Subject: Small servo for the dig clutch on our 1/10 crawler

Hello,

Our 1/10 scale radio-controlled crawler locks its rear axle through a dig clutch. We need a micro digital hobby servo of the 9 g class to shift it, complete with the hub for our servo saver. We expect to fit 200,000 a year.

It runs on 7.4 V from the receiver, and 8.4 V just after charging. We need 0.18 N m at stall at 7.4 V, the same as 18 N on our 10 mm arm. The clutch dogs often don't line up, so the servo must be able to keep pushing with 5 N on that arm without harm. It should turn 60° in 0.12 s or less, and reach at least 50° each side of centre on the usual 1 to 2 ms pulses. Free play at the arm should stay under 3°. Without its lead it may weigh 10 g at most.

The servo slides in sideways between two lugs on the gearbox, 23.6 mm apart and 8 mm high. It rests on their tops, held by two M2 screws 28 mm apart. Its output axis lies 5.6 mm from the middle between the screws. We have 37 mm overall length, 13.5 mm width, 18 mm below the lug tops and 20 mm above them.

Our saver's spring ring sits on a 6.9 mm seat, 2.3 mm high. Its ends close on a lug 2.4 mm wide and 1.8 mm high that reaches 5.5 mm from the axis. The loose arm turns on a 4.6 mm journal, 2.4 mm high, with its underside 14.9 mm above the lug tops. A 2 mm screw holds it.

The receiver is 140 mm away, with 0.64 mm square pins at 2.54 mm in the JR pattern. The lead has to pass under the gearbox lug. Expect dust, and 0 to 40 °C.

Regards,
Crawler product team

**Design reasoning**

## What the clutch asks of a 9 g servo

Three load cases follow from the brief.

- **Stall:** 0.18 N m, or 18 N on the 10 mm arm.
- **Long push against closed dogs:** 5 N × 10 mm = 0.05 N m.
- **A fresh 8.4 V pack**, which must not overload the gears.

The lugs allow a body up to 23.6 mm long. I take 23.2 × 12 × 22.6 mm, with ears 32.8 mm over their tips. The lead leaves 4.1 to 5.2 mm above the base. The gearbox lugs reach down to 15.8 − 8 = 7.8 mm, so it passes beneath them.

## Fitting 180:1 into 23 mm

A flat-sided brushed motor of 8 × 10 × 12 mm fits upright across the width. It gives 1.53 mN m at 0.55 A. At an assumed 70% efficiency the stall torque needs at least 0.18 / (0.00153 × 0.7) = 168:1. I take 180:1, which leaves room for a current limit.

| Choice | Option | Outcome |
|---|---|---|
| Axes | Each gear on its own axis | Centres add up to 5.55 + 3 × 6.0 = 23.55 mm, longer than the case. Wheels of nearly 10 mm leave no width to zigzag. |
| | **Gears stacked on two axes beside the motor** | Output to motor is 11.55 mm. Chosen. |
| Stages | Three, keeping a 3.29:1 last stage | The others need 7.4:1 each. A 52-tooth wheel within 9.9 mm has a module near 0.18, too fine for a nylon case that swells. |
| | **Four** | Modules of 0.25 to 0.4. Chosen. |
| Gear material | Steel | The three compound gears hold about 290 mm³: 2.3 g against 0.4 g in plastic. That takes 9 g to about 11 g. |
| | **Plastic, with a brass motor pinion** | Keeps the mass. Chosen. |

The stages are 7:30, 10:38, 11:37 and 7:23, together 180:1. Teeth have a 25° pressure angle for broad roots. Room air can part the axes by an estimated 0.04 mm, so the two 0.25-module stages get long teeth.

The third gear's pinion rises above the roof. That is why a lobe runs out from the round turret over the output gear.

## Torque, speed and the long push

| Quantity | Working | Result |
|---|---|---|
| Motor torque at the current limit | 1.53 × 0.52 / 0.55 | 1.45 mN m |
| Stall at the hub | 1.45 × 180 × 0.7 | 0.18 N m |
| Long push, at a third of the current | 0.18 / 3 | 0.06 N m |
| Unloaded speed | 23,000 / 180 = 128 rpm | 60° in 0.08 s |

Without a limit, 8.4 V would raise the stall current to 0.62 A and the torque to 0.18 × 0.62 / 0.52 = 0.21 N m. The bridge therefore chops at 0.52 A. After 2 s of stall the controller cuts the drive to a third. The winding, 7.4 / 0.55 = 13.5 Ω, then turns 0.18² × 13.5 = 0.4 W into heat at 7.4 V, and 0.21² × 13.5 = 0.6 W at 8.4 V.

## Carrying 39 N on thin shafts

At stall the last mesh carries 0.18 / 0.0046 = 39 N along the pitch circle, or 43 N including separation.

The **idler pin** is 1 mm hardened steel, held in the deck and under the lobe. Over its 9.35 mm span that force bends it to 43 × 7.05 × 2.3 / 9.35 / 0.098 = 760 MPa. Held only in the deck it would see 43 × 7.05 / 0.098 = 3,100 MPa and break.

The **output gear** has a 5 mm journal in a turret sleeve, and its lower end rests on the potentiometer's 1.2 mm shaft. With the arm's force in its worst direction, about 46 N acts 3.85 mm above the deck: 46 × 3.85 / 0.17 = 1,040 MPa. Brass would bend, so the shaft is hardened stainless.

Flats key this shaft to the output gear, which slides on it with 0.2 mm left above the end. Pushing on the hub therefore doesn't drive the shaft into the potentiometer.

## Ending the travel before the sensor does

The potentiometer reads 210°. A lug on the output gear meets ribs in the turret at 90° each way, 15° inside the track. Pulses of 1 to 2 ms give 60° each way, and no command goes beyond 80°.

## A hub that goes on last

The saver fixes the hub's seat, journal and lug. The hub's 11.5 mm flange covers the turret opening but can't pass the 5.06 mm bearing bore, so hub and output gear are separate. They meet on a 4.8 mm, 20-tooth spline. The arm's screw goes through the hub into the gear.

## Pieces, materials and processes

At 200,000 a year, moulds suit every shaped plastic piece. All draw along the output axis, without slides.

| Piece | Material | Process | What it asks of the shape |
|---|---|---|---|
| Top case, middle case, bottom cover | PA6 | injection moulding | 0.5° draft; PA6 flows into the 0.74 mm turret wall |
| Hub | acetal | injection moulding | parted under the flange |
| First gear | acetal | injection moulding | gates sunk in wells |
| Second and output gears | PA6-GF30 | injection moulding | the same |
| Third gear | PBT-GF30 | injection moulding | the same |
| Motor pinion | brass C360 | turned and hobbed | teeth open at both ends |
| Control board | FR4 | etched, placed, reflowed | 11.3 × 9.7 × 0.8 mm |
| Insulating pad | foam | die cut | flat outline |

Every mesh pairs unlike materials, and the three most loaded gears are glass-filled. Estimated root stresses at stall, still to be tested, reach 98 MPa of 130 in the third gear and 89 of 110 in the output gear.

Bought in are the motor, potentiometer, idler pin, four 1.2 × 19 screws, plug with contacts, wire and cable tie.

## Lead and board

The board lies under the potentiometer, whose three legs pass through it. Two wires run to the motor. The three-wire lead has about 165 mm free and is squeezed from 1.1 to 0.9 mm in a notch at the lower seam, so a pull doesn't reach the solder.

## Assembly and service

1. Press the pinion on the motor. Glue motor and potentiometer into the middle case from below, and stick on the pad.
2. Press in the idler pin. Grease and stack the first, second, third and output gears, then lower the top case.
3. Slide the programmed board over the legs. Solder legs and motor tags from below.
4. Lay in the lead, close the cover, drive the screws and press on the hub.

For service, the hub comes off first. With the screws out, the top case lifts and bares the gears without unsoldering anything.

## Check against the brief

| Target | Verdict |
|---|---|
| 0.18 N m at stall | 0.18 N m calculated at an assumed 70% efficiency, without margin. At 40 °C the winding takes only 0.55 / 1.08 = 0.51 A, so motor or ratio must grow; to be tested |
| 5 N lasting push | 6 N by calculation, but 6 / 1.13 = 5.3 N with the winding at 54 °C, and less if it gets hotter; an estimated 14 K of warming at 7.4 V and more on a full pack; to be tested |
| 60° in 0.12 s | Estimated 0.10 s with friction and run-up; to be tested |
| 50° each way | Met: 60° |
| Play under 3° | Estimated 2.3° at worst; to be tested |
| 10 g without lead | 9 g nominal; to be weighed |
| Between lugs 23.6 mm apart | Met: 23.2 mm |
| 37 × 13.5 mm; 18 below, 20 above | Met: 32.8 × 12; 15.8 and 17.3 mm |
| M2 pitch, axis, saver | Met: 28 mm, 5.6 mm; arm at 14.9 mm; seat 6.9 × 2.3, lug 2.4 × 1.8 reaching 5.5, journal 4.6 × 2.4 mm; screw pilot 1.6 mm |
| 8.4 V pack | Current limited to 0.52 A, so the stall torque should stay at 0.18 N m; to be tested |
| Receiver 140 mm away, JR pins | Met: about 165 mm of lead; 2.54 mm plug |
| Lead under the lug | Met: 2.6 mm below it |
| Dust, 0 to 40 °C | The flange covers the shaft opening, but the seams have lips only in places; to be tested, with lips all round as the remedy. The gears' strength at 54 °C, in a long push on a hot day, isn't shown and must be worked out |

Weak spots that stay open:

- Bores and journal must be moulded to 0.01 mm, which the moulder has yet to confirm.
- With swelling, play and bending together, all four meshes have little overlap left, and at stall the last two stages load their tooth tips. Overlap and root stress in that state must be calculated before release.
- The deck bore is short for the sensor shaft's side load: alone, its 2.05 mm would take 46 × 3.85 / 2.05 = 86 N at the lower end and 86 + 46 = 132 N at the upper. That can crush the nylon and load the potentiometer, so the deck needs a metal bush.
- A hard knock can still strip teeth, despite the saver; its slip torque must be asked of the buyer.
- There are no seals against water; whether the crawler gets wet is a question for the buyer too.
- Until the arm's screw is in, only the push fit holds the hub.

design.py (build123d, millimetres) builds the pieces and their assembly, and ends with product, the parts list, where each made piece names the folder of its shop programs. Its other words: bodies: what moves as one, the first standing still; joins: how the copies of a body hold; joints: a tree, each at 0 in the pose drawn; flexible: thin and springy; stops: copies that meet at the end of a range; couples: gears, screws, belts and cables; cables: drawn only; order: each copy with the way it comes from, and how far; show: about six seconds of the product at work; part_of: the larger machine; in_place: wound, tied or threaded where it sits; yearly: how many are made in a year; spec: the ratings, loads, sizes and flows of such a product; drives: what moves each axis; tools: tool points with their payload.

FILE: design.py
"""9 g hobby servo with a servo-saver hub: 7.4 V, 180:1 in four spur stages, 0.18 N m at stall."""

import math
from collections import namedtuple

from build123d import *


# Case. Heights are taken from the underside; the case is widest at its lower seam.
CASE_L, CASE_W, CASE_H = 23.2, 12, 22.6
LOW_SEAM, HIGH_SEAM = 5.2, 15.8
CORNER_R, COVER_CORNER_R, TOP_CORNER_R, EDGE_R = 1, 0.7, 0.5, 0.4
BLEND_R = 0.15  # at the foot of the turret and the roots of the ears
DRAFT = 0.5
WALL = 1
FLOOR, ROOF = 1.1, 1.2
FIT = 0.05  # a side, where a lip, can or board is located
LEAD_IN = 0.2
ROOT_R, FLOOR_R = 0.25, 0.15  # inside corners of the mouldings
BUSH_PLAY = 0.04  # of the shafts in the motor and the potentiometer
EAR_SPAN, EAR_T, EAR_R = 32.8, 2.3, 0.3
EAR_PITCH, EAR_HOLE, EAR_SLOT = 28, 2.2, 1.1  # 9 g servo mount, two M2 screws
TURRET_D, TURRET_H = 11.6, 4.3
LOBE_W, LOBE_X = 5.7, 0.8
RECESS_X, RECESS_L, RECESS_W, RECESS_DEPTH = 7.3, 6.6, 10.2, 0.2  # for the label
STEP, STEP_H = 2.6, 0.6  # corner steps for the screw heads

# Case screws
SCREW_D, SCREW_L, SCREW_PITCH = 1.2, 19, 0.4
SCREW_HEAD_D, SCREW_HEAD_H = 2, 0.5
SCREW_X, SCREW_Y = 10.15, 4.5
SCREW_HOLE, PILOT_D, PILOT_DEPTH, BOSS_R = 1.3, 0.95, 5.4, 1.5

# Gear train, from the motor on
# The profile shift is plus on the pinion and minus on the wheel. The two fine stages have long teeth, which stay in mesh when the nylon case swells.
Stage = namedtuple("Stage", "module pinion wheel shift pinion_d wheel_d face")
STAGES = [
    Stage(0.3, 7, 30, 0.4, 2.85, 9.4, 0.8),
    Stage(0.25, 10, 38, 0.5, 3.2, 9.9, 1.1),
    Stage(0.25, 11, 37, 0.35, 3.42, 9.6, 2),  # eleven teeth leave a rim round the sensor shaft
    Stage(0.4, 7, 23, 0.3, 3.76, 9.76, 4.4),
]
PRESSURE_ANGLE = 25  # for broad roots
ROOT_CLEARANCE, THINNING = 0.15, 0.05  # modules
PINION_ROUND, WHEEL_ROUND = 0.35, 0.45  # modules: height of the round root
BORE_PLAY, END_PLAY, WHEEL_GAP = 0.03, 0.05, 0.3  # bores, seats and journal are precision moulded, to 0.01
GATES, GATE_X, GATE_WELL_D, GATE_WELL = 3, 2.4, 1.4, 0.35  # wells that sink the gates' stubs below a wheel's face
PINION_L, PINION_CHAMFER = 2.2, 0.1
PIN_D, PIN_L, PIN_SEAT, PIN_GRIP, PIN_PLAY = 1, 13, 2.15, 0.03, 0.01  # pressed into the deck, a push fit in the lobe
PIN_L_BAND, PIN_END_ROOM = 0.1, 0.2  # the pin's length, plus or minus, and the room over its end in the lobe
PIN_BOSS_D = 2.6
TIP_GAP, LOBE_ROOM_W = 0.15, 4.1
TRAVEL, COMMAND_LIMIT = 90, 80  # each way: to the stops, and the furthest that the controller goes

# Gear deck
DECK_UNDER, DECK_TOP, WELL_FLOOR, WELL_GAP = 14.3, 16.2, 15.1, 0.2
PARTITION_X, WELL_MOUTH = 0.9, 5.6
CORE_D, CORE_X, CORE_Y = 2.1, -0.25, 3.8

# Output gear and its bearing
JOURNAL_D, JOURNAL_PLAY, SLEEVE_D = 5, 0.06, 6.5
STOP_W, STOP_RIB, STOP_GAP = 2.5, 1.6, 0.2
GROOVE_INNER, GROOVE_OUTER, GROOVE_DEPTH = 3.4, 5.4, 2.8
OUTPUT_GATE_X, OUTPUT_GATE_WELL = 3.15, 0.4
SOCKET_DEPTH, SOCKET_PLAY = 4.5, 0.01
KEY_RIB_D, KEY_RIB_PITCH, KEY_CRUSH = 0.3, 0.5, 0.04  # four ribs take the play off the sensor shaft's flats
SPLINE_D, SPLINE_ROOT, SPLINE_TEETH, SPLINE_L, SPLINE_GRIP = 4.8, 4.3, 20, 2.5, 0.04  # micro servo spline 4.8, 20 teeth
ARM_PILOT_D, ARM_PILOT_DEPTH = 1.6, 4.5  # for the 2 mm arm screw

# Saver hub
OUTPUT_X, HUB_Z = -5.6, 27.4
FLANGE_D, FLANGE_T = 11.5, 1
SEAT_D, SEAT_TOP = 6.9, 3.3  # carries the saver's spring ring
NECK_D, HUB_H, HUB_BORE = 4.6, 5.7, 2.4  # carries the loose arm
LUG_W, LUG_H, LUG_REACH = 2.4, 1.8, 5.5
HUB_EDGE_R, LUG_R = 0.2, 0.4

# Motor, frame 1012
MOTOR_D, MOTOR_FLATS, MOTOR_L, MOTOR_CAP = 10, 8, 12, 1.8
MOTOR_BOSS_D, MOTOR_BOSS_H, MOTOR_SHAFT_D, MOTOR_SHAFT_L = 4, 0.7, 1, 3.1
MOTOR_BOSS_PLAY = 0.02
KNURL_D, KNURL_ROOT, KNURL_RIBS, PINION_GRIP = 1.1, 0.92, 10, 0.01
VOLTS, STALL_AMPS, LIMIT_AMPS = 7.4, 0.55, 0.52  # the bridge chops the current at its limit
STALL_SECONDS, HOLD_DUTY = 2, 1 / 3  # blocked for so long, the drive falls back to that duty
MOTOR_TAG_Y, MOTOR_TAG_L = 3.2, 1
TAG_W, TAG_T = 1, 0.2
MOTOR_RIB_L = 1.4

# Potentiometer and its insulating pad
POT_D, POT_H, POT_SWEEP = 9, 3.5, 210
POT_PEG_D, POT_PEG_X, POT_PEG_H = 1.2, -3.2, 0.8
POT_SHAFT_D, POT_FLATS, POT_KEY_L, POT_FLOAT = 1.2, 0.9, 2, 0.2  # the shaft floats endwise, in the body and in its socket
LEG_X, LEG_PITCH, LEG_W, LEG_DROP, LEG_TAIL = 3.2, 1.5, 0.4, 0.7, 0.6  # three cranked legs that pass through the board
PAD_D, PAD_T, PAD_FLAT = 8.4, 1, 2.4

# Control board, its ledges and its wire holes (from the board's middle)
BOARD_L, BOARD_W, BOARD_T, BOARD_CORNER = 11.3, 9.7, 0.8, 2.9
BOARD_X = -4.85
LIP_L, LIP_T, LIP_H, RIB_T = 1.6, 0.9, 0.8, 0.9
LEDGE_XS, LEDGE_Y = (-7.4, -2.4), 4.5
LEAD_HOLE_D, WIRE_HOLE_D, LEG_HOLE_D = 0.6, 0.5, 0.7
LEAD_HOLES = [(-4, y) for y in (1.5, 0, -1.5)]  # ground, supply, signal
MOTOR_HOLES = [(4.5, y) for y in (3.4, -3.4)]
POT_HOLES = [(4.5, y) for y in (LEG_PITCH, 0, -LEG_PITCH)]  # 3.3 V, wiper, ground
LEAD_D, WIRE_D = 1.1, 0.6
NOTCH_W, PINCH = 3.5, 0.2

# Plug, JR servo pattern: three sockets for 0.64 square pins
PLUG_PITCH, PLUG_L, PLUG_W, PLUG_T = 2.54, 14.2, 7.8, 2.5
COLLAR_L, COLLAR_W, COLLAR_T, PLUG_KEY = 5.2, 8, 2.9, 0.4
MOUTH, PLUG_NOSE = 0.8, 0.8
WINDOW_Y, WINDOW_L, WINDOW_W = 3.4, 2.4, 2.1
TONGUE_L, TONGUE_W = 2.7, 1.5
CHANNEL_W, CHANNEL_T = 1.8, 1.7
CONTACT_W, CONTACT_T, CONTACT_BOX, CONTACT_L, CONTACT_SHEET = 1.6, 1.6, 4.8, 11, 0.2
CONTACT_SEAM = 0.1

# Cable tie
TIE_BUNDLE, TIE_W, TIE_T = 4.6, 2, 0.7
TIE_HEAD_L, TIE_HEAD_W, TIE_HEAD_H, TIE_TAIL = 4, 3.5, 3, 1.3
TIE_RAIL, TIE_EDGE_R = 0.4, 0.2

# The folded lead lies behind the servo. Its frame starts at the plug's nose, with y along the hank.
HANK_AT, HANK_HEADING, HANK_RISE = (-24.1, -1.9, 3.7), 45, 22
PLUG_ROLL = 59
TIE_AT, TIE_ROLL = (2.7, 23.8, 0), 122
# Middle of the ribbon (x, y, z) and its roll, from the case's notch to the plug
HANK_PATH = [
    (8.6, -5.1, 3.1, 160), (6.7, -2.2, 1.4, 125), (5.8, 0.7, 0, 100), (5.4, 3.9, -1.6, 90), (5.6, 8, -3.8, 75),
    (5.2, 13, -5, 45), (3.7, 19, -3.6, 15), (2.9, 23.8, -1.35, 8), (2.7, 27, -1.5, 0), (2.8, 32.5, -2.8, 0),
    (3, 38.6, -4.2, 0), (3.6, 42, -3.8, 0), (4.8, 42.9, -1.6, 0), (5.2, 40.6, 0.5, 0), (5.2, 37.4, 1, 0),
    (4.6, 33.3, 1.1, 0), (4, 29, 1.1, -15), (3.5, 23.8, 1.05, -38), (4, 18.5, 0.6, -25), (4.8, 14.6, 0, -10),
    (4.8, 11.6, -0.5, 0), (3.9, 9, -1.3, 0), (2.4, 6.7, -3.3, 0), (2, 8.8, -5.2, 0), (2.1, 14, -4, 0),
    (2.6, 19, -1.9, 0), (2.8, 23.8, -0.1, 0), (5.2, 29, -0.5, 20), (6.9, 34, -0.3, 40), (7.5, 37.6, 0.1, 50),
    (7.3, 40.6, 0.2, 55), (6.5, 42.6, 0.2, 70), (5.1, 43.3, 0.15, 85), (3.4, 42.5, 0.15, 80), (2.1, 40.4, 0.15, 72),
    (1.35, 36.8, 0.15, 72), (1.05, 32.2, 0.15, 72), (1.15, 27.6, 0.2, 72), (1.4, 23.8, 0.4, 72), (1.3, 20.5, 0.3, 70), (0.8, 17.5, 0.1, 64)]


def lean(height):
    """How far a drafted wall moves in over that height."""
    return height * math.tan(math.radians(DRAFT))


def centres(stage):
    return stage.module * (stage.pinion + stage.wheel) / 2


IDLER_X = OUTPUT_X + centres(STAGES[3])
MOTOR_X = IDLER_X + centres(STAGES[0])
MIDDLE_H, TOP_H = HIGH_SEAM - LOW_SEAM, CASE_H - HIGH_SEAM
TOP_L, TOP_W = CASE_L - 2 * lean(MIDDLE_H), CASE_W - 2 * lean(MIDDLE_H)
CEILING = CASE_H + TURRET_H - WALL  # inside the turret
FIRST_Z = WELL_FLOOR + WELL_GAP
SECOND_Z = FIRST_Z + STAGES[0].face + WHEEL_GAP
THIRD_Z = SECOND_Z + STAGES[1].face + WHEEL_GAP
OUTPUT_Z = THIRD_Z + STAGES[2].face + WHEEL_GAP
TRAIN_TOP = OUTPUT_Z + STAGES[3].face
GEAR_HEIGHTS = [THIRD_Z - END_PLAY - FIRST_Z, OUTPUT_Z - END_PLAY - SECOND_Z, TRAIN_TOP - THIRD_Z]  # of the compound gears
PINION_TURNS = [0.5, 0, 0.5]  # pitches by which their pinions stand turned, so that all teeth are in mesh
PIN_Z = FIRST_Z - END_PLAY - PIN_SEAT
KEY_TOP = OUTPUT_Z + SOCKET_DEPTH - POT_FLOAT
PINION_Z = DECK_UNDER + MOTOR_SHAFT_L - PINION_L
POT_Z = DECK_UNDER - POT_H
BOARD_Z = LOW_SEAM + LIP_H
LEAD_Z = LOW_SEAM - LEAD_D / 2
SCREWS = [(x, y) for x in (-SCREW_X, SCREW_X) for y in (-SCREW_Y, SCREW_Y)]
HANK = Pos(HANK_AT) * Rot(Z=HANK_HEADING) * Rot(X=HANK_RISE)
PLUG = HANK * Rot(Y=-PLUG_ROLL)
SOCKET_XS = (-PLUG_PITCH, 0, PLUG_PITCH)  # ground, supply, signal
UP = (Align.CENTER, Align.CENTER, Align.MIN)
DOWN = (Align.CENTER, Align.CENTER, Align.MAX)
ALONG_Y = (Align.CENTER, Align.MIN, Align.CENTER)


def polar(radius, angle):
    return radius * math.cos(angle), radius * math.sin(angle)


def involute_teeth(module, count, shift, tip, mate_reach, rounding, turn, z):
    """A spur gear's section with rounded roots; the first tooth points along x, turned on by that part of a pitch."""
    pressure = math.radians(PRESSURE_ANGLE)
    base = module * count / 2 * math.cos(pressure)
    root = mate_reach - module * ROOT_CLEARANCE
    foot, step = root + module * rounding, 2 * math.pi / count

    def half_tooth(radius):
        roll = math.acos(min(base / radius, 1))
        return (math.pi / 2 + 2 * shift * math.tan(pressure) - THINNING) / count + math.tan(pressure) - pressure - math.tan(roll) + roll

    radii = [foot + (tip - foot) * k / 6 for k in range(7)]
    with BuildSketch(Plane.XY.offset(z)) as section:
        with BuildLine():
            for tooth in range(count):
                middle = (tooth + turn) * step
                rising = [polar(r, middle - half_tooth(r)) for r in radii]
                falling = [polar(r, middle + half_tooth(r)) for r in reversed(radii)]
                Spline(rising)
                ThreePointArc(rising[-1], polar(tip, middle), falling[0])
                Spline(falling)
                ThreePointArc(falling[-1], polar(root, middle + step / 2), polar(foot, middle + step - half_tooth(foot)))
        make_face()
    return section.sketch


def pinion_teeth(stage, turn, z=0):
    return involute_teeth(stage.module, stage.pinion, stage.shift, stage.pinion_d / 2, centres(stage) - stage.wheel_d / 2, PINION_ROUND, turn, z)


def wheel_teeth(stage, turn):
    return involute_teeth(stage.module, stage.wheel, -stage.shift, stage.wheel_d / 2, centres(stage) - stage.pinion_d / 2, WHEEL_ROUND, turn, 0)


def serration(undersize, z):
    """The output spline's section."""
    step = 2 * math.pi / SPLINE_TEETH
    corners = ((SPLINE_ROOT, -0.4), (SPLINE_D, -0.1), (SPLINE_D, 0.1), (SPLINE_ROOT, 0.4))
    with BuildSketch(Plane.XY.offset(z)) as section:
        Polygon(*[polar((d - undersize) / 2, (tooth + part) * step) for tooth in range(SPLINE_TEETH) for d, part in corners], align=None)
    return section.sketch


def flatted(diameter, flats, z, x=0):
    """A round section with two flats that face along x."""
    with BuildSketch(Plane.XY.offset(z)) as section:
        with Locations((x, 0)):
            Circle(diameter / 2)
            Rectangle(flats, 2 * diameter, mode=Mode.INTERSECT)
    return section.sketch


def room(length, width, z, gap=0, end=None):
    """The inside of a case of that length and width, between its four screw bosses; end cuts it short along x."""
    with BuildSketch(Plane.XY.offset(z)) as section:
        Rectangle(length - 2 * (WALL + gap), width - 2 * (WALL + gap))
        for x, y in SCREWS:
            with Locations((x + math.copysign(BOSS_R, x), y + math.copysign(BOSS_R, y))):
                RectangleRounded(4 * BOSS_R + 2 * gap, 4 * BOSS_R + 2 * gap, BOSS_R + gap, mode=Mode.SUBTRACT)
        if end is not None:
            with Locations((end, 0)):
                Rectangle(length, width, align=(Align.MAX, Align.CENTER), mode=Mode.INTERSECT)
        corners = [v for axis in (Axis.X, Axis.Y) for wall in (0, -1) for v in section.vertices().group_by(axis)[wall]]
        fillet(list(dict.fromkeys(corners)), ROOT_R)
    return section.sketch


def drafted(sketch, height, radius=0):
    """That sketch raised by height (sunk, if it is negative), with its sides leaning in by the draft and its far edges rounded."""
    start = Plane(origin=(0, 0, sketch.center().Z), z_dir=(0, 0, math.copysign(1, height)))
    with BuildPart() as body:
        extrude(sketch, height, dir=(0, 0, 1))
        draft(body.faces().sort_by(Axis.Z)[1:-1], start, DRAFT)
        if radius:
            fillet(body.edges().group_by(Axis.Z)[-1 if height > 0 else 0], radius)
    return body.part


def rim(part, z, radius, x=0, y=0):
    """The circular edge of that radius about an upright axis."""
    return [e for e in part.edges().filter_by(GeomType.CIRCLE) if (e.arc_center - Vector(x, y, z)).length < 0.01 and abs(e.radius - radius) < 0.015]


def make_top_case():
    ceiling, boss_z, ring_z = CEILING - HIGH_SEAM, TRAIN_TOP + 2 * END_PLAY - HIGH_SEAM, HUB_Z - END_PLAY - HIGH_SEAM
    bearing_r, turret_room_r = (JOURNAL_D + JOURNAL_PLAY) / 2, STAGES[3].wheel_d / 2 + TIP_GAP
    with BuildSketch() as ears:
        Rectangle(EAR_SPAN, TOP_W)
        with GridLocations(EAR_PITCH, 0, 2, 1):
            Circle(EAR_HOLE / 2, mode=Mode.SUBTRACT)
        with GridLocations(EAR_SPAN, 0, 2, 1):
            Rectangle(EAR_SPAN - EAR_PITCH, EAR_SLOT, mode=Mode.SUBTRACT)
        fillet([v for v in ears.vertices() if abs(v.Y) > FIT], EDGE_R)
    with BuildPart() as turret:
        with BuildSketch(Plane.XY.offset(TOP_H - ROOF)) as plan:
            with Locations((OUTPUT_X, 0)):
                Circle(TURRET_D / 2)
            with Locations(((OUTPUT_X + LOBE_X) / 2, 0)):
                SlotCenterToCenter(LOBE_X - OUTPUT_X, LOBE_W)
            fillet(plan.vertices().filter_by_position(Axis.X, OUTPUT_X + 1, LOBE_X - 0.5), EDGE_R)
        extrude(amount=ROOF + TURRET_H)
        draft(turret.faces().sort_by(Axis.Z)[1:-1], Plane.XY.offset(TOP_H), DRAFT)
        fillet(turret.edges().group_by(Axis.Z)[-1], EDGE_R)
    with BuildPart() as foot:  # the turret's blend, which ends where the roof's edges round off
        with Locations((0, 0, TOP_H)):
            Box(EAR_SPAN, EAR_SPAN, ROOF, align=DOWN)
        add(turret.part)
        fillet(foot.faces().filter_by_position(Axis.Z, TOP_H - FIT, TOP_H + FIT)[0].inner_wires().edges(), BLEND_R)
        Box(TOP_L - 2 * TOP_CORNER_R, TOP_W - 2 * TOP_CORNER_R, TOP_H + 2 * BLEND_R, align=UP, mode=Mode.INTERSECT)
    with BuildPart() as case:
        with BuildSketch():
            RectangleRounded(TOP_L, TOP_W, TOP_CORNER_R)
        extrude(amount=TOP_H, taper=DRAFT)
        fillet(case.edges().group_by(Axis.Z)[-1], EDGE_R)
        add([drafted(ears.sketch, EAR_T, EAR_R), turret.part, foot.part])
        with BuildSketch(Plane.XZ):  # blends at the ears' roots
            with Locations((0, EAR_T)):
                Rectangle(TOP_L - 2 * lean(EAR_T) + 2 * BLEND_R, 2 * BLEND_R)
            with Locations((0, EAR_T + BLEND_R)):
                with GridLocations(TOP_L - 2 * lean(EAR_T) + 2 * BLEND_R, 0, 2, 1):
                    Circle(BLEND_R, mode=Mode.SUBTRACT)
        extrude(amount=TOP_W / 2 - TOP_CORNER_R - FIT, both=True)
        with BuildSketch(Plane.XY.offset(TOP_H)):
            with Locations((RECESS_X, 0)):
                RectangleRounded(RECESS_L, RECESS_W, RECESS_DEPTH)
        extrude(amount=-RECESS_DEPTH, mode=Mode.SUBTRACT)

        # Gear room, with the walls thinned beside the wheels
        add(drafted(room(TOP_L, TOP_W, 0), TOP_H - ROOF, FLOOR_R), mode=Mode.SUBTRACT)
        with Locations((OUTPUT_X, 0)):
            Cone(turret_room_r + lean(ceiling), turret_room_r, ceiling, align=UP, mode=Mode.SUBTRACT)
        with Locations((IDLER_X, 0)):
            Cone(turret_room_r, turret_room_r - lean(TOP_H - ROOF), TOP_H - ROOF, align=UP, mode=Mode.SUBTRACT)
        with BuildSketch(Plane.XY.offset(TOP_H - ROOF)):
            with Locations(((OUTPUT_X + IDLER_X) / 2, 0)):
                SlotCenterToCenter(IDLER_X - OUTPUT_X, LOBE_ROOM_W + 2 * lean(TURRET_H))
        extrude(amount=CEILING - CASE_H + ROOF, taper=DRAFT, mode=Mode.SUBTRACT)

        # Output bearing: its lower end holds the gear down, and its upper end takes a push on the hub's flange
        with Locations((OUTPUT_X, 0, boss_z)):
            Cylinder(SLEEVE_D / 2, ring_z - boss_z, align=UP)

        # The two stop ribs run from the bearing to the turret's wall
        with BuildSketch(Plane.XY.offset(ceiling)):
            with Locations((OUTPUT_X, 0)):
                Circle(turret_room_r + WALL / 4)
            with Locations((OUTPUT_X + (STOP_W + STOP_RIB) / 2, 0)):
                Rectangle(STOP_RIB, TURRET_D, mode=Mode.INTERSECT)
        extrude(amount=TRAIN_TOP + STOP_GAP - CEILING)
        with Locations((OUTPUT_X, 0, 0)):
            Cylinder(bearing_r, ring_z, align=UP, mode=Mode.SUBTRACT)
        chamfer(rim(case, boss_z, bearing_r, OUTPUT_X), LEAD_IN)

        # Seat of the idler pin
        with Locations((IDLER_X, 0, boss_z)):
            Cylinder(PIN_BOSS_D / 2, ceiling - boss_z, align=UP)
            Cylinder((PIN_D + PIN_PLAY) / 2, PIN_Z + PIN_L + PIN_END_ROOM - HIGH_SEAM - boss_z, align=UP, mode=Mode.SUBTRACT)
        chamfer(rim(case, boss_z, (PIN_D + PIN_PLAY) / 2, IDLER_X), LEAD_IN / 2)

        # Pilot holes of the case screws
        with Locations(*SCREWS):
            Cylinder(PILOT_D / 2, PILOT_DEPTH, align=UP, mode=Mode.SUBTRACT)
            Cone(SCREW_HOLE / 2, PILOT_D / 2, SCREW_PITCH, align=UP, mode=Mode.SUBTRACT)
    return case.part


def make_middle_case():
    under, top, pot = DECK_UNDER - LOW_SEAM, DECK_TOP - LOW_SEAM, POT_Z - LOW_SEAM
    well, first_pad, second_pad = WELL_FLOOR - LOW_SEAM, FIRST_Z - END_PLAY - LOW_SEAM, SECOND_Z - END_PLAY - LOW_SEAM
    with BuildPart() as case:
        with BuildSketch():
            RectangleRounded(CASE_L, CASE_W, CORNER_R)
        extrude(amount=MIDDLE_H, taper=DRAFT)

        # The deck stands above the seam and locates the top case
        extrude(room(TOP_L, TOP_W, MIDDLE_H, FIT), top - MIDDLE_H)
        chamfer(case.edges().group_by(Axis.Z)[-1], LEAD_IN)
        with Locations((IDLER_X, 0, MIDDLE_H)):  # open beside the first gear, where it would end in feather edges
            Box(WELL_MOUTH, CASE_W, top - MIDDLE_H, align=UP, mode=Mode.SUBTRACT)

        # Lower bearing of the output: its bore carries the sensor shaft, and its pad a push that comes down through the gears
        with Locations((OUTPUT_X, 0, 0)):
            Cylinder(POT_SHAFT_D / 2 + WALL, second_pad, align=UP)
            Cylinder((POT_SHAFT_D + BORE_PLAY) / 2, second_pad, align=UP, mode=Mode.SUBTRACT)

        # Well of the first gear, with its thrust pad and the idler pin's seat
        with Locations((IDLER_X, 0, well)):
            Cylinder(STAGES[0].wheel_d / 2 + WELL_GAP, top, align=UP, mode=Mode.SUBTRACT)
            Cylinder(PIN_BOSS_D / 2, first_pad - well, align=UP)
        with Locations((IDLER_X, 0, first_pad)):
            Cylinder((PIN_D - PIN_GRIP) / 2, PIN_SEAT, align=DOWN, mode=Mode.SUBTRACT)
        chamfer(rim(case, first_pad, (PIN_D - PIN_GRIP) / 2, IDLER_X), LEAD_IN)

        # Motor pocket
        slack = 2 * (FIT / 2 + lean(under))
        add(drafted(flatted(MOTOR_D + slack, MOTOR_FLATS + slack, 0, MOTOR_X), under, ROOT_R), mode=Mode.SUBTRACT)
        with Locations((MOTOR_X, 0, 0)):
            Cylinder((MOTOR_BOSS_D + MOTOR_BOSS_PLAY) / 2, top, align=UP, mode=Mode.SUBTRACT)
        chamfer(rim(case, under, (MOTOR_BOSS_D + MOTOR_BOSS_PLAY) / 2, MOTOR_X), LEAD_IN)

        # Board room, with four ribs that keep the board on the cover's lips
        add(drafted(room(CASE_L, CASE_W, 0, end=PARTITION_X), pot, FLOOR_R), mode=Mode.SUBTRACT)
        with BuildSketch(Plane.XY.offset(pot), mode=Mode.PRIVATE) as rib:
            Rectangle(RIB_T, WALL)
        with Locations(*[(x, side * (LEDGE_Y + WALL / 2)) for x in LEDGE_XS for side in (-1, 1)]):
            add(drafted(rib.sketch, LIP_H + BOARD_T + END_PLAY - pot))

        # Potentiometer pocket, and two cores that keep the walls even beside it
        with Locations((OUTPUT_X, 0, pot)):
            Cone((POT_D + FIT) / 2 + lean(POT_H), (POT_D + FIT) / 2, POT_H, align=UP, mode=Mode.SUBTRACT)
            with Locations((POT_PEG_X, 0)):
                Cylinder(POT_PEG_D / 2 + FIT, top, align=UP, mode=Mode.SUBTRACT)
        chamfer(rim(case, under, (POT_SHAFT_D + BORE_PLAY) / 2, OUTPUT_X), LEAD_IN)
        with Locations((CORE_X, CORE_Y, pot), (CORE_X, -CORE_Y, pot)):
            Cone(CORE_D / 2, CORE_D / 2 - lean(POT_H), POT_H, align=UP, mode=Mode.SUBTRACT)

        # Screw holes, tapered from both ends
        waist, mouth = SCREW_HOLE / 2, SCREW_HOLE / 2 + lean(MIDDLE_H / 2)
        with Locations(*[(x, y, MIDDLE_H / 2) for x, y in SCREWS]):
            Cone(mouth, waist, MIDDLE_H / 2, align=DOWN, mode=Mode.SUBTRACT)
            Cone(waist, mouth, MIDDLE_H / 2, align=UP, mode=Mode.SUBTRACT)
    return case.part


def make_bottom_cover():
    with BuildSketch(Plane.XY.offset(LOW_SEAM)) as outline:
        RectangleRounded(CASE_L, CASE_W, COVER_CORNER_R)
    with BuildSketch(Plane.XY.offset(LOW_SEAM)) as ledges:
        with Locations((BOSS_R - SCREW_X + LIP_L / 4, 0), (PARTITION_X - FIT - LIP_L / 2, 0)):
            with GridLocations(0, CASE_W - 2 * WALL, 1, 2):
                Rectangle(LIP_L, 2 * (LIP_T + FIT))
    with BuildPart() as cover:
        add(drafted(outline.sketch, -LOW_SEAM, EDGE_R))
        with BuildSketch():
            with GridLocations(CASE_L, CASE_W, 2, 2):
                RectangleRounded(2 * STEP, 2 * STEP, CORNER_R)
        extrude(amount=STEP_H, mode=Mode.SUBTRACT)
        add(drafted(room(CASE_L, CASE_W, LOW_SEAM) - ledges.sketch, FLOOR - LOW_SEAM, FLOOR_R), mode=Mode.SUBTRACT)

        # Lips that enter the middle case and carry the board
        extrude(room(CASE_L, CASE_W, LOW_SEAM, FIT) & ledges.sketch, LIP_H, dir=(0, 0, 1))

        # Room for the motor's brush cap, and two ribs that back up the motor's glue in a knock
        add(drafted(flatted(MOTOR_D + 4 * FIT, MOTOR_FLATS + 2 * FIT, LOW_SEAM, MOTOR_X), DECK_UNDER - MOTOR_L - LOW_SEAM - LEAD_IN), mode=Mode.SUBTRACT)
        with BuildSketch(Plane.XY.offset(FLOOR)):
            with Locations((MOTOR_X - (MOTOR_FLATS - MOTOR_RIB_L) / 2, 0)):
                Rectangle(MOTOR_RIB_L, RIB_T)
            with Locations((MOTOR_X + MOTOR_FLATS / 2 - MOTOR_RIB_L, 0)):
                Rectangle(MOTOR_RIB_L + WALL, RIB_T, align=(Align.MIN, Align.CENTER))
        extrude(amount=DECK_UNDER - MOTOR_L - END_PLAY - FLOOR, taper=DRAFT)

        # A ridge in the notch pinches the lead against the middle case, so that a pull doesn't reach the solder
        with Locations((-CASE_L / 2 + WALL / 2, 0, LOW_SEAM - LEAD_D)):
            Box(2 * WALL, NOTCH_W, LEAD_D, align=UP, mode=Mode.SUBTRACT)
            Box(WALL / 2, NOTCH_W, PINCH, align=UP)
        with Locations(*SCREWS):
            Cylinder(SCREW_HOLE / 2, LOW_SEAM, align=UP, mode=Mode.SUBTRACT)
    return cover.part


def make_hub():
    with BuildPart() as lug:
        with BuildSketch(Plane.XY.offset(FLANGE_T)):
            Rectangle(LUG_REACH, LUG_W, align=(Align.MIN, Align.CENTER))
        extrude(amount=LUG_H, taper=DRAFT)
        fillet(lug.edges() - lug.edges().group_by(Axis.Z)[0], LUG_R)
    with BuildPart() as hub:
        with BuildSketch(Plane.XZ) as half:
            Polygon((0, 0), (FLANGE_D / 2, 0), (FLANGE_D / 2 - lean(FLANGE_T), FLANGE_T), (SEAT_D / 2, FLANGE_T),
                    (SEAT_D / 2 - lean(SEAT_TOP - FLANGE_T), SEAT_TOP), (NECK_D / 2, SEAT_TOP),
                    (NECK_D / 2 - lean(HUB_H - SEAT_TOP), HUB_H), (0, HUB_H), align=None)
            fillet([v for v in half.vertices() if v.X > 0 and v.Y > 0], HUB_EDGE_R)
        revolve(axis=Axis.Z)
        add(lug.part)
        Cylinder(HUB_BORE / 2, HUB_H, align=UP, mode=Mode.SUBTRACT)
        chamfer(rim(hub, HUB_H, HUB_BORE / 2), LEAD_IN)
        extrude(serration(SPLINE_GRIP, 0), SPLINE_L, mode=Mode.SUBTRACT)
        Cone(JOURNAL_D / 2, JOURNAL_D / 2 - 2 * LEAD_IN, 2 * LEAD_IN, align=UP, mode=Mode.SUBTRACT)
    return hub.part


def make_output_gear():
    stage, spline_z = STAGES[3], HUB_Z - OUTPUT_Z
    height, socket_d, key_l = spline_z + SPLINE_L, POT_SHAFT_D + SOCKET_PLAY, POT_KEY_L - END_PLAY
    with BuildPart() as gear:
        extrude(wheel_teeth(stage, 0.5), stage.face)
        Cylinder(JOURNAL_D / 2, spline_z - LEAD_IN, align=UP)
        chamfer(rim(gear, spline_z - LEAD_IN, JOURNAL_D / 2), LEAD_IN / 4)
        extrude(serration(0, stage.face), height - stage.face)
        with BuildSketch(Plane.XZ):  # lead-in of the spline
            Polygon((SPLINE_D / 2 - 2 * LEAD_IN, height), (JOURNAL_D / 2, height), (JOURNAL_D / 2, height - 2.5 * LEAD_IN), align=None)
        revolve(axis=Axis.Z, mode=Mode.SUBTRACT)

        # The stop lug stands on three teeth that never come into mesh
        with BuildSketch():
            Circle(stage.wheel_d / 2)
            Circle(SLEEVE_D / 2 + STOP_GAP, mode=Mode.SUBTRACT)
            Rectangle(TURRET_D, STOP_W, align=(Align.MAX, Align.CENTER), mode=Mode.INTERSECT)
        extrude(amount=CEILING - STOP_GAP - OUTPUT_Z)

        with BuildSketch(Plane.XZ):  # cored to an even wall
            with Locations(((GROOVE_INNER + GROOVE_OUTER) / 4, 0)):
                Trapezoid((GROOVE_OUTER - GROOVE_INNER) / 2, GROOVE_DEPTH, 90 - 4 * DRAFT, align=(Align.CENTER, Align.MIN))
        revolve(axis=Axis.Z, mode=Mode.SUBTRACT)
        with Locations((OUTPUT_GATE_X, 0)):  # a well keeps the gate's stub off the third gear's wheel
            Cone(GATE_WELL_D / 2, GATE_WELL_D / 2 - LEAD_IN, OUTPUT_GATE_WELL, align=UP, mode=Mode.SUBTRACT)

        # The socket slides on the sensor shaft and never bottoms: round where it carries side load, keyed at its far end
        Cylinder(socket_d / 2, SOCKET_DEPTH - key_l, align=UP, mode=Mode.SUBTRACT)
        chamfer(rim(gear, 0, socket_d / 2), LEAD_IN / 2)
        extrude(flatted(socket_d, POT_FLATS + FIT, SOCKET_DEPTH - key_l), key_l, mode=Mode.SUBTRACT)
        with Locations((0, 0, SOCKET_DEPTH)):
            with GridLocations(POT_FLATS - KEY_CRUSH + KEY_RIB_D, KEY_RIB_PITCH, 2, 2):
                Cylinder(KEY_RIB_D / 2, key_l - LEAD_IN, align=DOWN)
        with Locations((0, 0, height)):
            Cylinder(ARM_PILOT_D / 2, ARM_PILOT_DEPTH, align=DOWN, mode=Mode.SUBTRACT)
        chamfer(rim(gear, height, ARM_PILOT_D / 2), LEAD_IN)
    return gear.part


def compound_gear(k, shaft):
    """The wheel of stage k under the pinion of the next stage, running loose on that shaft."""
    face = STAGES[k].face
    with BuildPart() as gear:
        extrude(wheel_teeth(STAGES[k], 0), face)
        extrude(pinion_teeth(STAGES[k + 1], PINION_TURNS[k], face), GEAR_HEIGHTS[k] - face)
        Cylinder((shaft + BORE_PLAY) / 2, GEAR_HEIGHTS[k], align=UP, mode=Mode.SUBTRACT)
        chamfer(rim(gear, 0, (shaft + BORE_PLAY) / 2), LEAD_IN / 2)
        with PolarLocations(GATE_X, GATES):
            Cone(GATE_WELL_D / 2, GATE_WELL_D / 2 - LEAD_IN, GATE_WELL, align=UP, mode=Mode.SUBTRACT)
    return gear.part


def make_first_gear():
    return compound_gear(0, PIN_D)


def make_second_gear():
    return compound_gear(1, POT_SHAFT_D)


def make_third_gear():
    return compound_gear(2, PIN_D)


def make_motor_pinion():
    tip = STAGES[0].pinion_d / 2
    with BuildPart() as pinion:
        extrude(pinion_teeth(STAGES[0], 0), PINION_L)
        with BuildSketch(Plane.XZ) as blank:
            Rectangle(tip + PINION_CHAMFER, PINION_L, align=Align.MIN)
            chamfer(blank.vertices().group_by(Axis.X)[-1].sort_by(Axis.Y)[-1], 2 * PINION_CHAMFER)
        revolve(axis=Axis.Z, mode=Mode.INTERSECT)
        Cylinder(MOTOR_SHAFT_D / 2, PINION_L, align=UP, mode=Mode.SUBTRACT)
    return pinion.part


def make_control_board():
    with BuildPart() as board:
        with BuildSketch() as outline:
            Rectangle(BOARD_L, BOARD_W)
            chamfer(outline.vertices().group_by(Axis.X)[0], BOARD_CORNER)
            with Locations(*LEAD_HOLES):
                Circle(LEAD_HOLE_D / 2, mode=Mode.SUBTRACT)
            with Locations(*MOTOR_HOLES):
                Circle(WIRE_HOLE_D / 2, mode=Mode.SUBTRACT)
            with Locations(*POT_HOLES):
                Circle(LEG_HOLE_D / 2, mode=Mode.SUBTRACT)
        extrude(amount=BOARD_T)
    return board.part


def make_insulating_pad():
    with BuildPart() as pad:
        with BuildSketch():
            Circle(PAD_D / 2)
            with Locations((-PAD_FLAT, 0)):
                Rectangle(PAD_D, PAD_D, align=(Align.MAX, Align.CENTER), mode=Mode.SUBTRACT)
        extrude(amount=PAD_T)
    return pad.part


def make_motor():
    with BuildPart() as motor:
        extrude(flatted(MOTOR_D, MOTOR_FLATS, 0), MOTOR_CAP - MOTOR_L)
        fillet(motor.edges().group_by(Axis.Z)[-1], EDGE_R)
        Cylinder(MOTOR_BOSS_D / 2, MOTOR_BOSS_H, align=UP)
        Cylinder((MOTOR_SHAFT_D + BUSH_PLAY) / 2, 2 * MOTOR_L, mode=Mode.SUBTRACT)
    return motor.part


def make_motor_cap():
    with BuildPart() as cap:
        extrude(flatted(MOTOR_D, MOTOR_FLATS, 0), MOTOR_CAP)
        chamfer(cap.edges().group_by(Axis.Z)[0], LEAD_IN)
        Cylinder(MOTOR_BOSS_D / 2, MOTOR_BOSS_H, align=DOWN)
        Cylinder((MOTOR_SHAFT_D + BUSH_PLAY) / 2, 2 * MOTOR_CAP, mode=Mode.SUBTRACT)
        with GridLocations(0, 2 * MOTOR_TAG_Y, 1, 2):
            Box(TAG_T, TAG_W, MOTOR_TAG_L, align=DOWN)
    return cap.part


def make_motor_shaft():
    with BuildPart() as shaft:
        with Locations((0, 0, MOTOR_SHAFT_L)):
            Cylinder((MOTOR_SHAFT_D + PINION_GRIP) / 2, MOTOR_SHAFT_L + MOTOR_L + MOTOR_BOSS_H, align=DOWN)
        chamfer(shaft.edges().filter_by(GeomType.CIRCLE), LEAD_IN / 2)
        with BuildSketch(Plane.XY.offset(MOTOR_SHAFT_L - PINION_L + LEAD_IN)):  # straight knurl, with a plain pilot ahead of it
            Polygon(*[polar((KNURL_ROOT if k % 2 else KNURL_D) / 2, k * math.pi / KNURL_RIBS) for k in range(2 * KNURL_RIBS)], align=None)
        extrude(amount=PINION_L - 4 * LEAD_IN)
    return shaft.part


def make_potentiometer():
    with BuildPart() as pot:
        Cylinder(POT_D / 2, POT_H, align=DOWN)
        chamfer(rim(pot, 0, POT_D / 2), LEAD_IN)
        with Locations((POT_PEG_X, 0)):
            Cylinder(POT_PEG_D / 2, POT_PEG_H, align=UP)
        Cylinder((POT_SHAFT_D + BUSH_PLAY) / 2, POT_H - WALL + POT_FLOAT, align=DOWN, mode=Mode.SUBTRACT)
    return pot.part


def make_sensor_leg():
    crank, length = BOARD_X + POT_HOLES[1][0] - OUTPUT_X - LEG_X, POT_Z - BOARD_Z + LEG_TAIL
    with BuildPart() as leg:
        with BuildLine(Plane.XZ):
            FilletPolyline((0, 0), (0, -LEG_DROP), (crank, -LEG_DROP), (crank, -length), radius=2 * TAG_T)
        with BuildSketch():
            Rectangle(TAG_T, LEG_W)
        sweep()
        chamfer(leg.edges().group_by(Axis.Z)[0].filter_by(Axis.X), LEAD_IN / 2)
    return leg.part


def make_sensor_shaft():
    key = KEY_TOP - POT_KEY_L - DECK_UNDER
    with BuildPart() as shaft:
        with Locations((0, 0, key)):
            Cylinder(POT_SHAFT_D / 2, key + POT_H - WALL, align=DOWN)
        extrude(flatted(POT_SHAFT_D, POT_FLATS, key), POT_KEY_L)
        chamfer(shaft.edges().group_by(Axis.Z)[-1], LEAD_IN / 2)
    return shaft.part


def make_idler_pin():
    with BuildPart() as pin:
        Cylinder(PIN_D / 2, PIN_L, align=UP)
        chamfer(pin.edges().filter_by(GeomType.CIRCLE), PIN_D / 10)
    return pin.part


def make_case_screw():
    with BuildPart() as screw:
        Cylinder(SCREW_HEAD_D / 2, SCREW_HEAD_H, align=UP)
        fillet(screw.edges().group_by(Axis.Z)[-1], SCREW_HEAD_H / 2)
        Cylinder(SCREW_D / 2, SCREW_L, align=DOWN)
        chamfer(screw.edges().group_by(Axis.Z)[0], SCREW_PITCH / 2)
        with Locations((0, 0, SCREW_HEAD_H)):
            for angle in (0, 90):  # cross recess
                Box(SCREW_D, SCREW_D / 4, 0.8 * SCREW_HEAD_H, rotation=(0, 0, angle), align=DOWN, mode=Mode.SUBTRACT)
    return screw.part


def make_plug_housing():
    skin = (PLUG_T - CHANNEL_T) / 2
    with BuildPart() as plug:
        Box(PLUG_W, PLUG_L, PLUG_T, align=ALONG_Y)
        chamfer(plug.edges().filter_by(Axis.Y).group_by(Axis.Z)[0], PLUG_KEY)  # polarising edges
        with Locations((0, PLUG_L, PLUG_T / 2)):
            Box(COLLAR_W, COLLAR_L, COLLAR_T, align=(Align.CENTER, Align.MAX, Align.MAX))
        with Locations(*[(x, 0) for x in SOCKET_XS]):
            Box(MOUTH, PLUG_NOSE, MOUTH, align=ALONG_Y, mode=Mode.SUBTRACT)
            with Locations((0, PLUG_NOSE)):
                Box(CHANNEL_W, PLUG_L, CHANNEL_T, align=ALONG_Y, mode=Mode.SUBTRACT)
        chamfer([e for mouth in plug.faces().sort_by(Axis.Y)[0].inner_wires() for e in mouth.edges()], LEAD_IN / 2)
        with BuildSketch(Plane.XY.offset(PLUG_T / 2)):  # windows, and the slots that free the latch tongues
            with Locations((0, WINDOW_Y + WINDOW_L)):
                Rectangle(2 * PLUG_PITCH + WINDOW_W, TONGUE_L, align=(Align.CENTER, Align.MIN))
            with Locations(*[(x, WINDOW_Y + WINDOW_L) for x in SOCKET_XS]):
                Rectangle(WINDOW_W, WINDOW_L, align=(Align.CENTER, Align.MAX))
                Rectangle(TONGUE_W, TONGUE_L, align=(Align.CENTER, Align.MIN), mode=Mode.SUBTRACT)
        extrude(amount=-skin - CONTACT_SHEET, mode=Mode.SUBTRACT)
        with Locations(*[(x, WINDOW_Y + WINDOW_L, CHANNEL_T / 2) for x in SOCKET_XS]):  # barbs behind the contacts
            Box(TONGUE_W, skin * 2, skin, align=(Align.CENTER, Align.MIN, Align.MAX))
    return plug.part


def make_socket_contact():
    with BuildPart() as contact:
        Box(CONTACT_W, CONTACT_L, CONTACT_T, align=ALONG_Y)
        fillet(contact.edges().filter_by(Axis.Y), 1.5 * CONTACT_SHEET)
        Box(CONTACT_W - 2 * CONTACT_SHEET, CONTACT_L, CONTACT_T - 2 * CONTACT_SHEET, align=ALONG_Y, mode=Mode.SUBTRACT)
        Box(CONTACT_SEAM, CONTACT_L, CONTACT_T, align=(Align.CENTER, Align.MIN, Align.MIN), mode=Mode.SUBTRACT)  # where the folded sheet closes
        with Locations((0, CONTACT_BOX, 0)):  # open between the socket and the crimp barrel
            Box(CONTACT_W, CONTACT_BOX / 2, CONTACT_T, align=(Align.CENTER, Align.MIN, Align.MIN), mode=Mode.SUBTRACT)
    return contact.part


def make_cable_tie():
    r = TIE_BUNDLE / 2
    with BuildPart() as strap:  # it leaves the head sideways and comes back into it
        with BuildSketch(Plane.XZ):
            Circle(r + TIE_T)
            Rectangle(r + TIE_T, r + TIE_T, align=Align.MAX)
            Circle(r, mode=Mode.SUBTRACT)
            Rectangle(r, r, align=Align.MAX, mode=Mode.SUBTRACT)
        extrude(amount=TIE_W / 2, both=True)
        fillet(strap.edges().filter_by(GeomType.CIRCLE), TIE_EDGE_R)
    with BuildPart() as tie:
        with Locations((-r - TIE_T / 2, 0, -r)):
            Box(TIE_HEAD_L, TIE_HEAD_W, TIE_HEAD_H, align=DOWN)
            fillet(tie.edges(), TIE_T / 2)
            Box(2 * TIE_T, TIE_W + TIE_T / 2, TIE_HEAD_H, align=DOWN, mode=Mode.SUBTRACT)
            Box(TIE_T, TIE_W, TIE_HEAD_H + TIE_TAIL, align=DOWN)  # the tail, cut short
            with Locations((-TIE_T / 2, 0, 0)):  # its ratchet lies sunk between two rails
                Box(TIE_T / 2, TIE_W - 2 * TIE_RAIL, TIE_HEAD_H + TIE_TAIL, align=DOWN, mode=Mode.SUBTRACT)
        add(strap.part)
    return tie.part


def wire(d, finish, points, first, last):
    """A cable through those points on the case, leaving and arriving in the directions given."""
    points = [Vector(p) for p in points]
    ways = [Vector(first), *((b - a).normalized() + (c - b).normalized() for a, b, c in zip(points, points[1:], points[2:])), Vector(last)]
    return {"d": d, "finish": finish, "through": [["case", list(p), list(way.normalized())] for p, way in zip(points, ways)]}


def lead_wire(k, finish):
    """Wire k of the ribbon, from its hole in the board through the notch and the hank to its contact."""
    side, (x, y) = k - 1, LEAD_HOLES[k]
    points = [(BOARD_X + x, y, BOARD_Z - LEAD_D / 2), (-CASE_L / 2 + WALL, -side * LEAD_D, LEAD_Z), (-CASE_L / 2 - WALL, -side * LEAD_D, LEAD_Z)]
    for *middle, roll in HANK_PATH:
        points.append((HANK * Pos(middle) * Rot(Y=-roll) * Pos(side * LEAD_D, 0)).position)
    points += [(PLUG * Pos(SOCKET_XS[k], along)).position for along in (PLUG_L, PLUG_NOSE + CONTACT_L)]
    return wire(LEAD_D, finish, points, (-1, 0, -0.8), points[-1] - points[-2])


def motor_wire(k):
    x, y = MOTOR_HOLES[k]
    tag = (MOTOR_X - TAG_T / 2, math.copysign(MOTOR_TAG_Y, y), DECK_UNDER - MOTOR_L - 0.75 * MOTOR_TAG_L)
    bend = 4 * WIRE_D
    points = [(BOARD_X + x, y, BOARD_Z), (BOARD_X + x, y, tag[2] + bend), (BOARD_X + x + bend, y, tag[2]), tag]
    return wire(WIRE_D, "white plastic", points, (0, 0, -1), (1, 0, 0))

if __name__ == "__main__":
    screw, leg, contact = make_case_screw(), make_sensor_leg(), make_socket_contact()
    assembly = Compound(children=[
        Location((0, 0, LOW_SEAM)) * make_middle_case(),  # Middle case-1
        Location((0, 0, HIGH_SEAM)) * make_top_case(),  # Top case-1
        Location((0, 0, 0)) * make_bottom_cover(),  # Bottom cover-1
        *[Location((x, y, STEP_H), (180, 0, 0)) * screw for x, y in SCREWS],  # Case screw
        Location((MOTOR_X, 0, DECK_UNDER)) * make_motor(),  # Motor-1
        Location((MOTOR_X, 0, DECK_UNDER - MOTOR_L)) * make_motor_cap(),  # Motor cap-1
        Location((MOTOR_X, 0, DECK_UNDER)) * make_motor_shaft(),  # Motor shaft-1
        Location((MOTOR_X, 0, PINION_Z)) * make_motor_pinion(),  # Motor pinion-1
        Location((IDLER_X, 0, PIN_Z)) * make_idler_pin(),  # Idler pin-1
        Location((IDLER_X, 0, FIRST_Z)) * make_first_gear(),  # First gear-1
        Location((OUTPUT_X, 0, SECOND_Z)) * make_second_gear(),  # Second gear-1
        Location((IDLER_X, 0, THIRD_Z)) * make_third_gear(),  # Third gear-1
        Location((OUTPUT_X, 0, OUTPUT_Z)) * make_output_gear(),  # Output gear-1
        Location((OUTPUT_X, 0, HUB_Z)) * make_hub(),  # Hub-1
        Location((OUTPUT_X, 0, DECK_UNDER)) * make_potentiometer(),  # Potentiometer-1
        Location((OUTPUT_X, 0, DECK_UNDER)) * make_sensor_shaft(),  # Sensor shaft-1
        *[Location((OUTPUT_X + LEG_X, y, POT_Z)) * leg for _, y in POT_HOLES],  # Sensor leg
        Location((OUTPUT_X, 0, POT_Z - PAD_T), (0, 0, 180)) * make_insulating_pad(),  # Insulating pad-1
        Location((BOARD_X, 0, BOARD_Z)) * make_control_board(),  # Control board-1
        PLUG * make_plug_housing(),  # Plug housing-1
        *[PLUG * Location((x, PLUG_NOSE, 0)) * contact for x in SOCKET_XS],  # Socket contact
        HANK * Location(TIE_AT, (0, -TIE_ROLL, 0)) * Rot(Z=180) * make_cable_tie(),  # Cable tie-1
    ])

MOTOR = f"brushed DC motor 1012, 8 x 10 x 12, knurled shaft 1, {VOLTS} V, 23000 rpm, stall 1.53 mN m at {STALL_AMPS} A"
POTENTIOMETER = f"servo potentiometer 9 mm, 5k linear, {POT_SWEEP} deg, three board legs, hardened stainless shaft {POT_SHAFT_D} with flats and end float"
SERVO_PLUG = "servo plug, JR pattern, 3 crimp sockets at 2.54, 3 A"
RATIOS = [stage.wheel / stage.pinion for stage in STAGES]
STALL_TORQUE = 0.18
CASE_SCREWS = [f"Case screw-{n}" for n in range(1, 5)]
SENSOR_LEGS = [f"Sensor leg-{n}" for n in range(1, 4)]

product = {
    "name": "9 g micro servo with saver hub",
    "yearly": 200000,
    "part_of": "1/10 scale radio-controlled crawler",
    "pieces": {
        # The case is nylon, because ABS doesn't fill the walls under 0.8 beside the gears
        "Top case": {"folder": "top_case", "material": "PA6", "finish": "#24282e plastic"},
        "Middle case": {"folder": "middle_case", "material": "PA6", "finish": "#24282e plastic"},
        "Bottom cover": {"folder": "bottom_cover", "material": "PA6", "finish": "#24282e plastic"},
        "Hub": {"folder": "hub", "material": "acetal (POM)", "finish": "white plastic"},
        # Every mesh is an unlike pair, and the three gears with the highest load are glass-filled
        "Output gear": {"folder": "output_gear", "material": "PA6-GF30", "finish": "white plastic"},
        "Third gear": {"folder": "third_gear", "material": "PBT-GF30", "finish": "white plastic"},
        "Second gear": {"folder": "second_gear", "material": "PA6-GF30", "finish": "white plastic"},
        "First gear": {"folder": "first_gear", "material": "acetal (POM)", "finish": "white plastic"},
        "Motor pinion": {"folder": "motor_pinion", "material": "brass C360", "finish": "brass"},
        "Control board": {"folder": "control_board", "material": "FR4", "finish": "green plastic"},
        "Insulating pad": {"folder": "insulating_pad", "material": "foam", "finish": "black foam"},
        "Idler pin": {"bought": f"hardened dowel pin {PIN_D} m6 x {PIN_L}, length +-{PIN_L_BAND}, steel 60 HRC", "material": "bearing steel 100Cr6", "finish": "steel", "grams": 0.08},
        "Case screw": {"bought": f"micro tapping screw {SCREW_D} x {SCREW_L}, pan head 2, cross recess PH000", "material": "steel", "finish": "nickel", "grams": 0.16,
                       "threads": [{"male": True, "d": SCREW_D, "pitch": -SCREW_PITCH, "from": [0, 0, 0], "to": [0, 0, -SCREW_L]}]},
        "Motor": {"bought": MOTOR, "material": "steel", "finish": "zinc steel", "grams": 2.9},
        "Motor cap": {"bought": MOTOR, "material": "nylon", "finish": "black plastic", "grams": 0.2},
        "Motor shaft": {"bought": MOTOR, "material": "steel", "finish": "steel", "grams": 0.1},
        "Potentiometer": {"bought": POTENTIOMETER, "material": "PBT", "finish": "black plastic", "grams": 0.45},
        "Sensor shaft": {"bought": POTENTIOMETER, "material": "stainless steel 420", "finish": "steel", "grams": 0.11},
        "Sensor leg": {"bought": POTENTIOMETER, "material": "brass C260", "finish": "tin", "grams": 0.005},
        "Plug housing": {"bought": SERVO_PLUG, "material": "PBT", "finish": "#24282e plastic", "grams": 0.22},
        "Socket contact": {"bought": SERVO_PLUG, "material": "phosphor bronze", "finish": "gold", "grams": 0.06},
        "Cable tie": {"bought": "cable tie 2 x 80, nylon, 50 N", "material": "pa66", "finish": "#2a2a2c plastic", "grams": 0.08, "flexible": True},
    },
    "bodies": {
        "case": ["Middle case-1"],
        "output": ["Output gear-1", "Hub-1", "Sensor shaft-1"],
        "third gear": ["Third gear-1"],
        "second gear": ["Second gear-1"],
        "first gear": ["First gear-1"],
        "rotor": ["Motor shaft-1", "Motor pinion-1"],
    },
    "joins": [
        # The sensor shaft has no join: its flats key it to the output gear, which is free to slide on it.
        ["Idler pin-1", "Middle case-1", "press"],
        ["Motor pinion-1", "Motor shaft-1", "press"],  # on the knurl
        ["Hub-1", "Output gear-1", "press"],  # a push fit on the spline; in the vehicle the arm's screw holds it on
        ["Motor-1", "Middle case-1", "glue"],
        ["Potentiometer-1", "Middle case-1", "glue"],
        ["Insulating pad-1", "Potentiometer-1", "glue"],  # self-adhesive
        *[[leg, "Control board-1", "solder"] for leg in SENSOR_LEGS],
    ],
    "joints": [
        {"name": "output", "type": "hinge", "on": "case", "moves": "output", "at": [OUTPUT_X, 0, CEILING], "axis": [0, 0, 1], "range": [-TRAVEL, TRAVEL]},
        {"name": "third gear", "type": "hinge", "on": "case", "moves": "third gear", "at": [IDLER_X, 0, THIRD_Z], "axis": [0, 0, 1]},
        {"name": "second gear", "type": "hinge", "on": "case", "moves": "second gear", "at": [OUTPUT_X, 0, SECOND_Z], "axis": [0, 0, 1]},
        {"name": "first gear", "type": "hinge", "on": "case", "moves": "first gear", "at": [IDLER_X, 0, FIRST_Z], "axis": [0, 0, 1]},
        {"name": "rotor", "type": "hinge", "on": "case", "moves": "rotor", "at": [MOTOR_X, 0, DECK_UNDER], "axis": [0, 0, 1]},
    ],
    "stops": [{"joint": "output", "at": end, "between": ["Output gear-1", "Top case-1"]} for end in (-TRAVEL, TRAVEL)],
    "couples": [
        {"follows": "third gear", "drive": "output", "ratio": -RATIOS[3], "between": ["Third gear-1", "Output gear-1"]},
        {"follows": "second gear", "drive": "third gear", "ratio": -RATIOS[2], "between": ["Second gear-1", "Third gear-1"]},
        {"follows": "first gear", "drive": "second gear", "ratio": -RATIOS[1], "between": ["First gear-1", "Second gear-1"]},
        {"follows": "rotor", "drive": "first gear", "ratio": -RATIOS[0], "between": ["Motor pinion-1", "First gear-1"]},
    ],
    "drives": [{"joint": "output", "by": ["Motor-1", "Motor shaft-1"], "rated": STALL_TORQUE / 3, "peak": STALL_TORQUE, "speed": 600, "brake": False}],
    "tools": [{"on": "Hub-1", "at": [OUTPUT_X + LUG_REACH, 0, HUB_Z + FLANGE_T + LUG_H / 2], "payload_kg": 1.1}],
    # 7.4 V rail: from the receiver through the red and brown lead wires, 0.52 A at most; feeds bridge U2 (3.7 A) and regulator U3.
    # 3.3 V rail: from U3, 3 mA; feeds controller U1, the current reference of U2 and the potentiometer's track.
    # Motor: driven by U2 through the two white wires. R3 sets U2's current limit, so a full 8.4 V pack gives no more torque.
    # Its tag marked + lies toward +y, on OUT1: plus there turns motor and hub clockwise from above, and the wiper toward 3.3 V.
    # Potentiometer: read by U1 through its three legs, which are soldered into the board.
    # Command: pulses on the yellow lead wire, through R1 to U1; 1 to 2 ms give 60 degrees each way, and no pulse more than 80, 10 short of the stops.
    # Stall: after 2 s U1 cuts the drive to a third, 0.18 A and 0.4 W, which holds the rated torque and warms the case by 14 K.
    # It stays cut while the saver's spring pushes the output back.
    # No brake, fuse or stop button: the drive stops with the supply, or a quarter of a second after the last pulse.
    "cables": [
        lead_wire(0, "#6e3a30 plastic"), lead_wire(1, "#ee2d18 plastic"), lead_wire(2, "#f8b000 plastic"),
        *[motor_wire(k) for k in range(2)],
    ],
    "order": [
        {"put": ["Middle case-1"]},
        {"group": "motor", "steps": [
            {"put": ["Motor-1", "Motor cap-1", "Motor shaft-1"]},
            {"put": ["Motor pinion-1"], "from": [0, 0, 1], "travel": 4}]},
        {"put": ["@motor"], "from": [0, 0, -1], "travel": 15},
        {"put": ["Potentiometer-1", "Sensor shaft-1", *SENSOR_LEGS], "from": [0, 0, -1], "travel": 21},
        {"put": ["Insulating pad-1"], "from": [0, 0, -1], "travel": 12},
        {"put": ["Idler pin-1"], "from": [0, 0, 1], "travel": 12},
        # Grease: 0.05 g of PAO and PTFE plastic-gear grease, NLGI 2, on pin, shaft, pads, journal and all teeth as each gear goes on (friction 0.12)
        {"put": ["First gear-1"], "from": [0, 0, 1], "travel": 11},
        {"put": ["Second gear-1"], "from": [0, 0, 1], "travel": 10},
        {"put": ["Third gear-1"], "from": [0, 0, 1], "travel": 8},
        {"put": ["Output gear-1"], "from": [0, 0, 1], "travel": 6},
        {"put": ["Top case-1"], "from": [0, 0, 1], "travel": 16},
        # The board comes programmed, with the lead and the motor wires on it, and slides over the sensor's legs.
        # Legs and motor tags then stand open below, where they are soldered.
        {"put": ["Control board-1"], "from": [0, 0, -1], "travel": 7},
        {"put": ["Bottom cover-1"], "from": [0, 0, -1], "travel": 7},
        {"put": CASE_SCREWS, "from": [0, 0, -1], "travel": 20},
        {"put": ["Hub-1"], "from": [0, 0, 1], "travel": 5},
        # The plug comes crimped to the lead, and so arrives with the board
        {"put": ["Plug housing-1", "Socket contact-1", "Socket contact-2", "Socket contact-3"], "from": [0, 0, 1], "travel": 40},
        {"put": ["Cable tie-1"], "in_place": "tied"},
    ],
    "show": [
        {"move": {"output": 60}, "seconds": 0.8},
        {"move": {"output": -60}, "seconds": 1.2},
        {"move": {"output": 0}, "seconds": 0.8},
        {"move": {"output": COMMAND_LIMIT}, "seconds": 0.9},
        {"move": {"output": -COMMAND_LIMIT}, "seconds": 1.4},
        {"move": {"output": 0}, "seconds": 0.9},
    ],
    "spec": {
        "grams": 9,
        "volts": VOLTS,
        "loads": [{"joint": "output", "newton_metres": STALL_TORQUE}],
    },
}
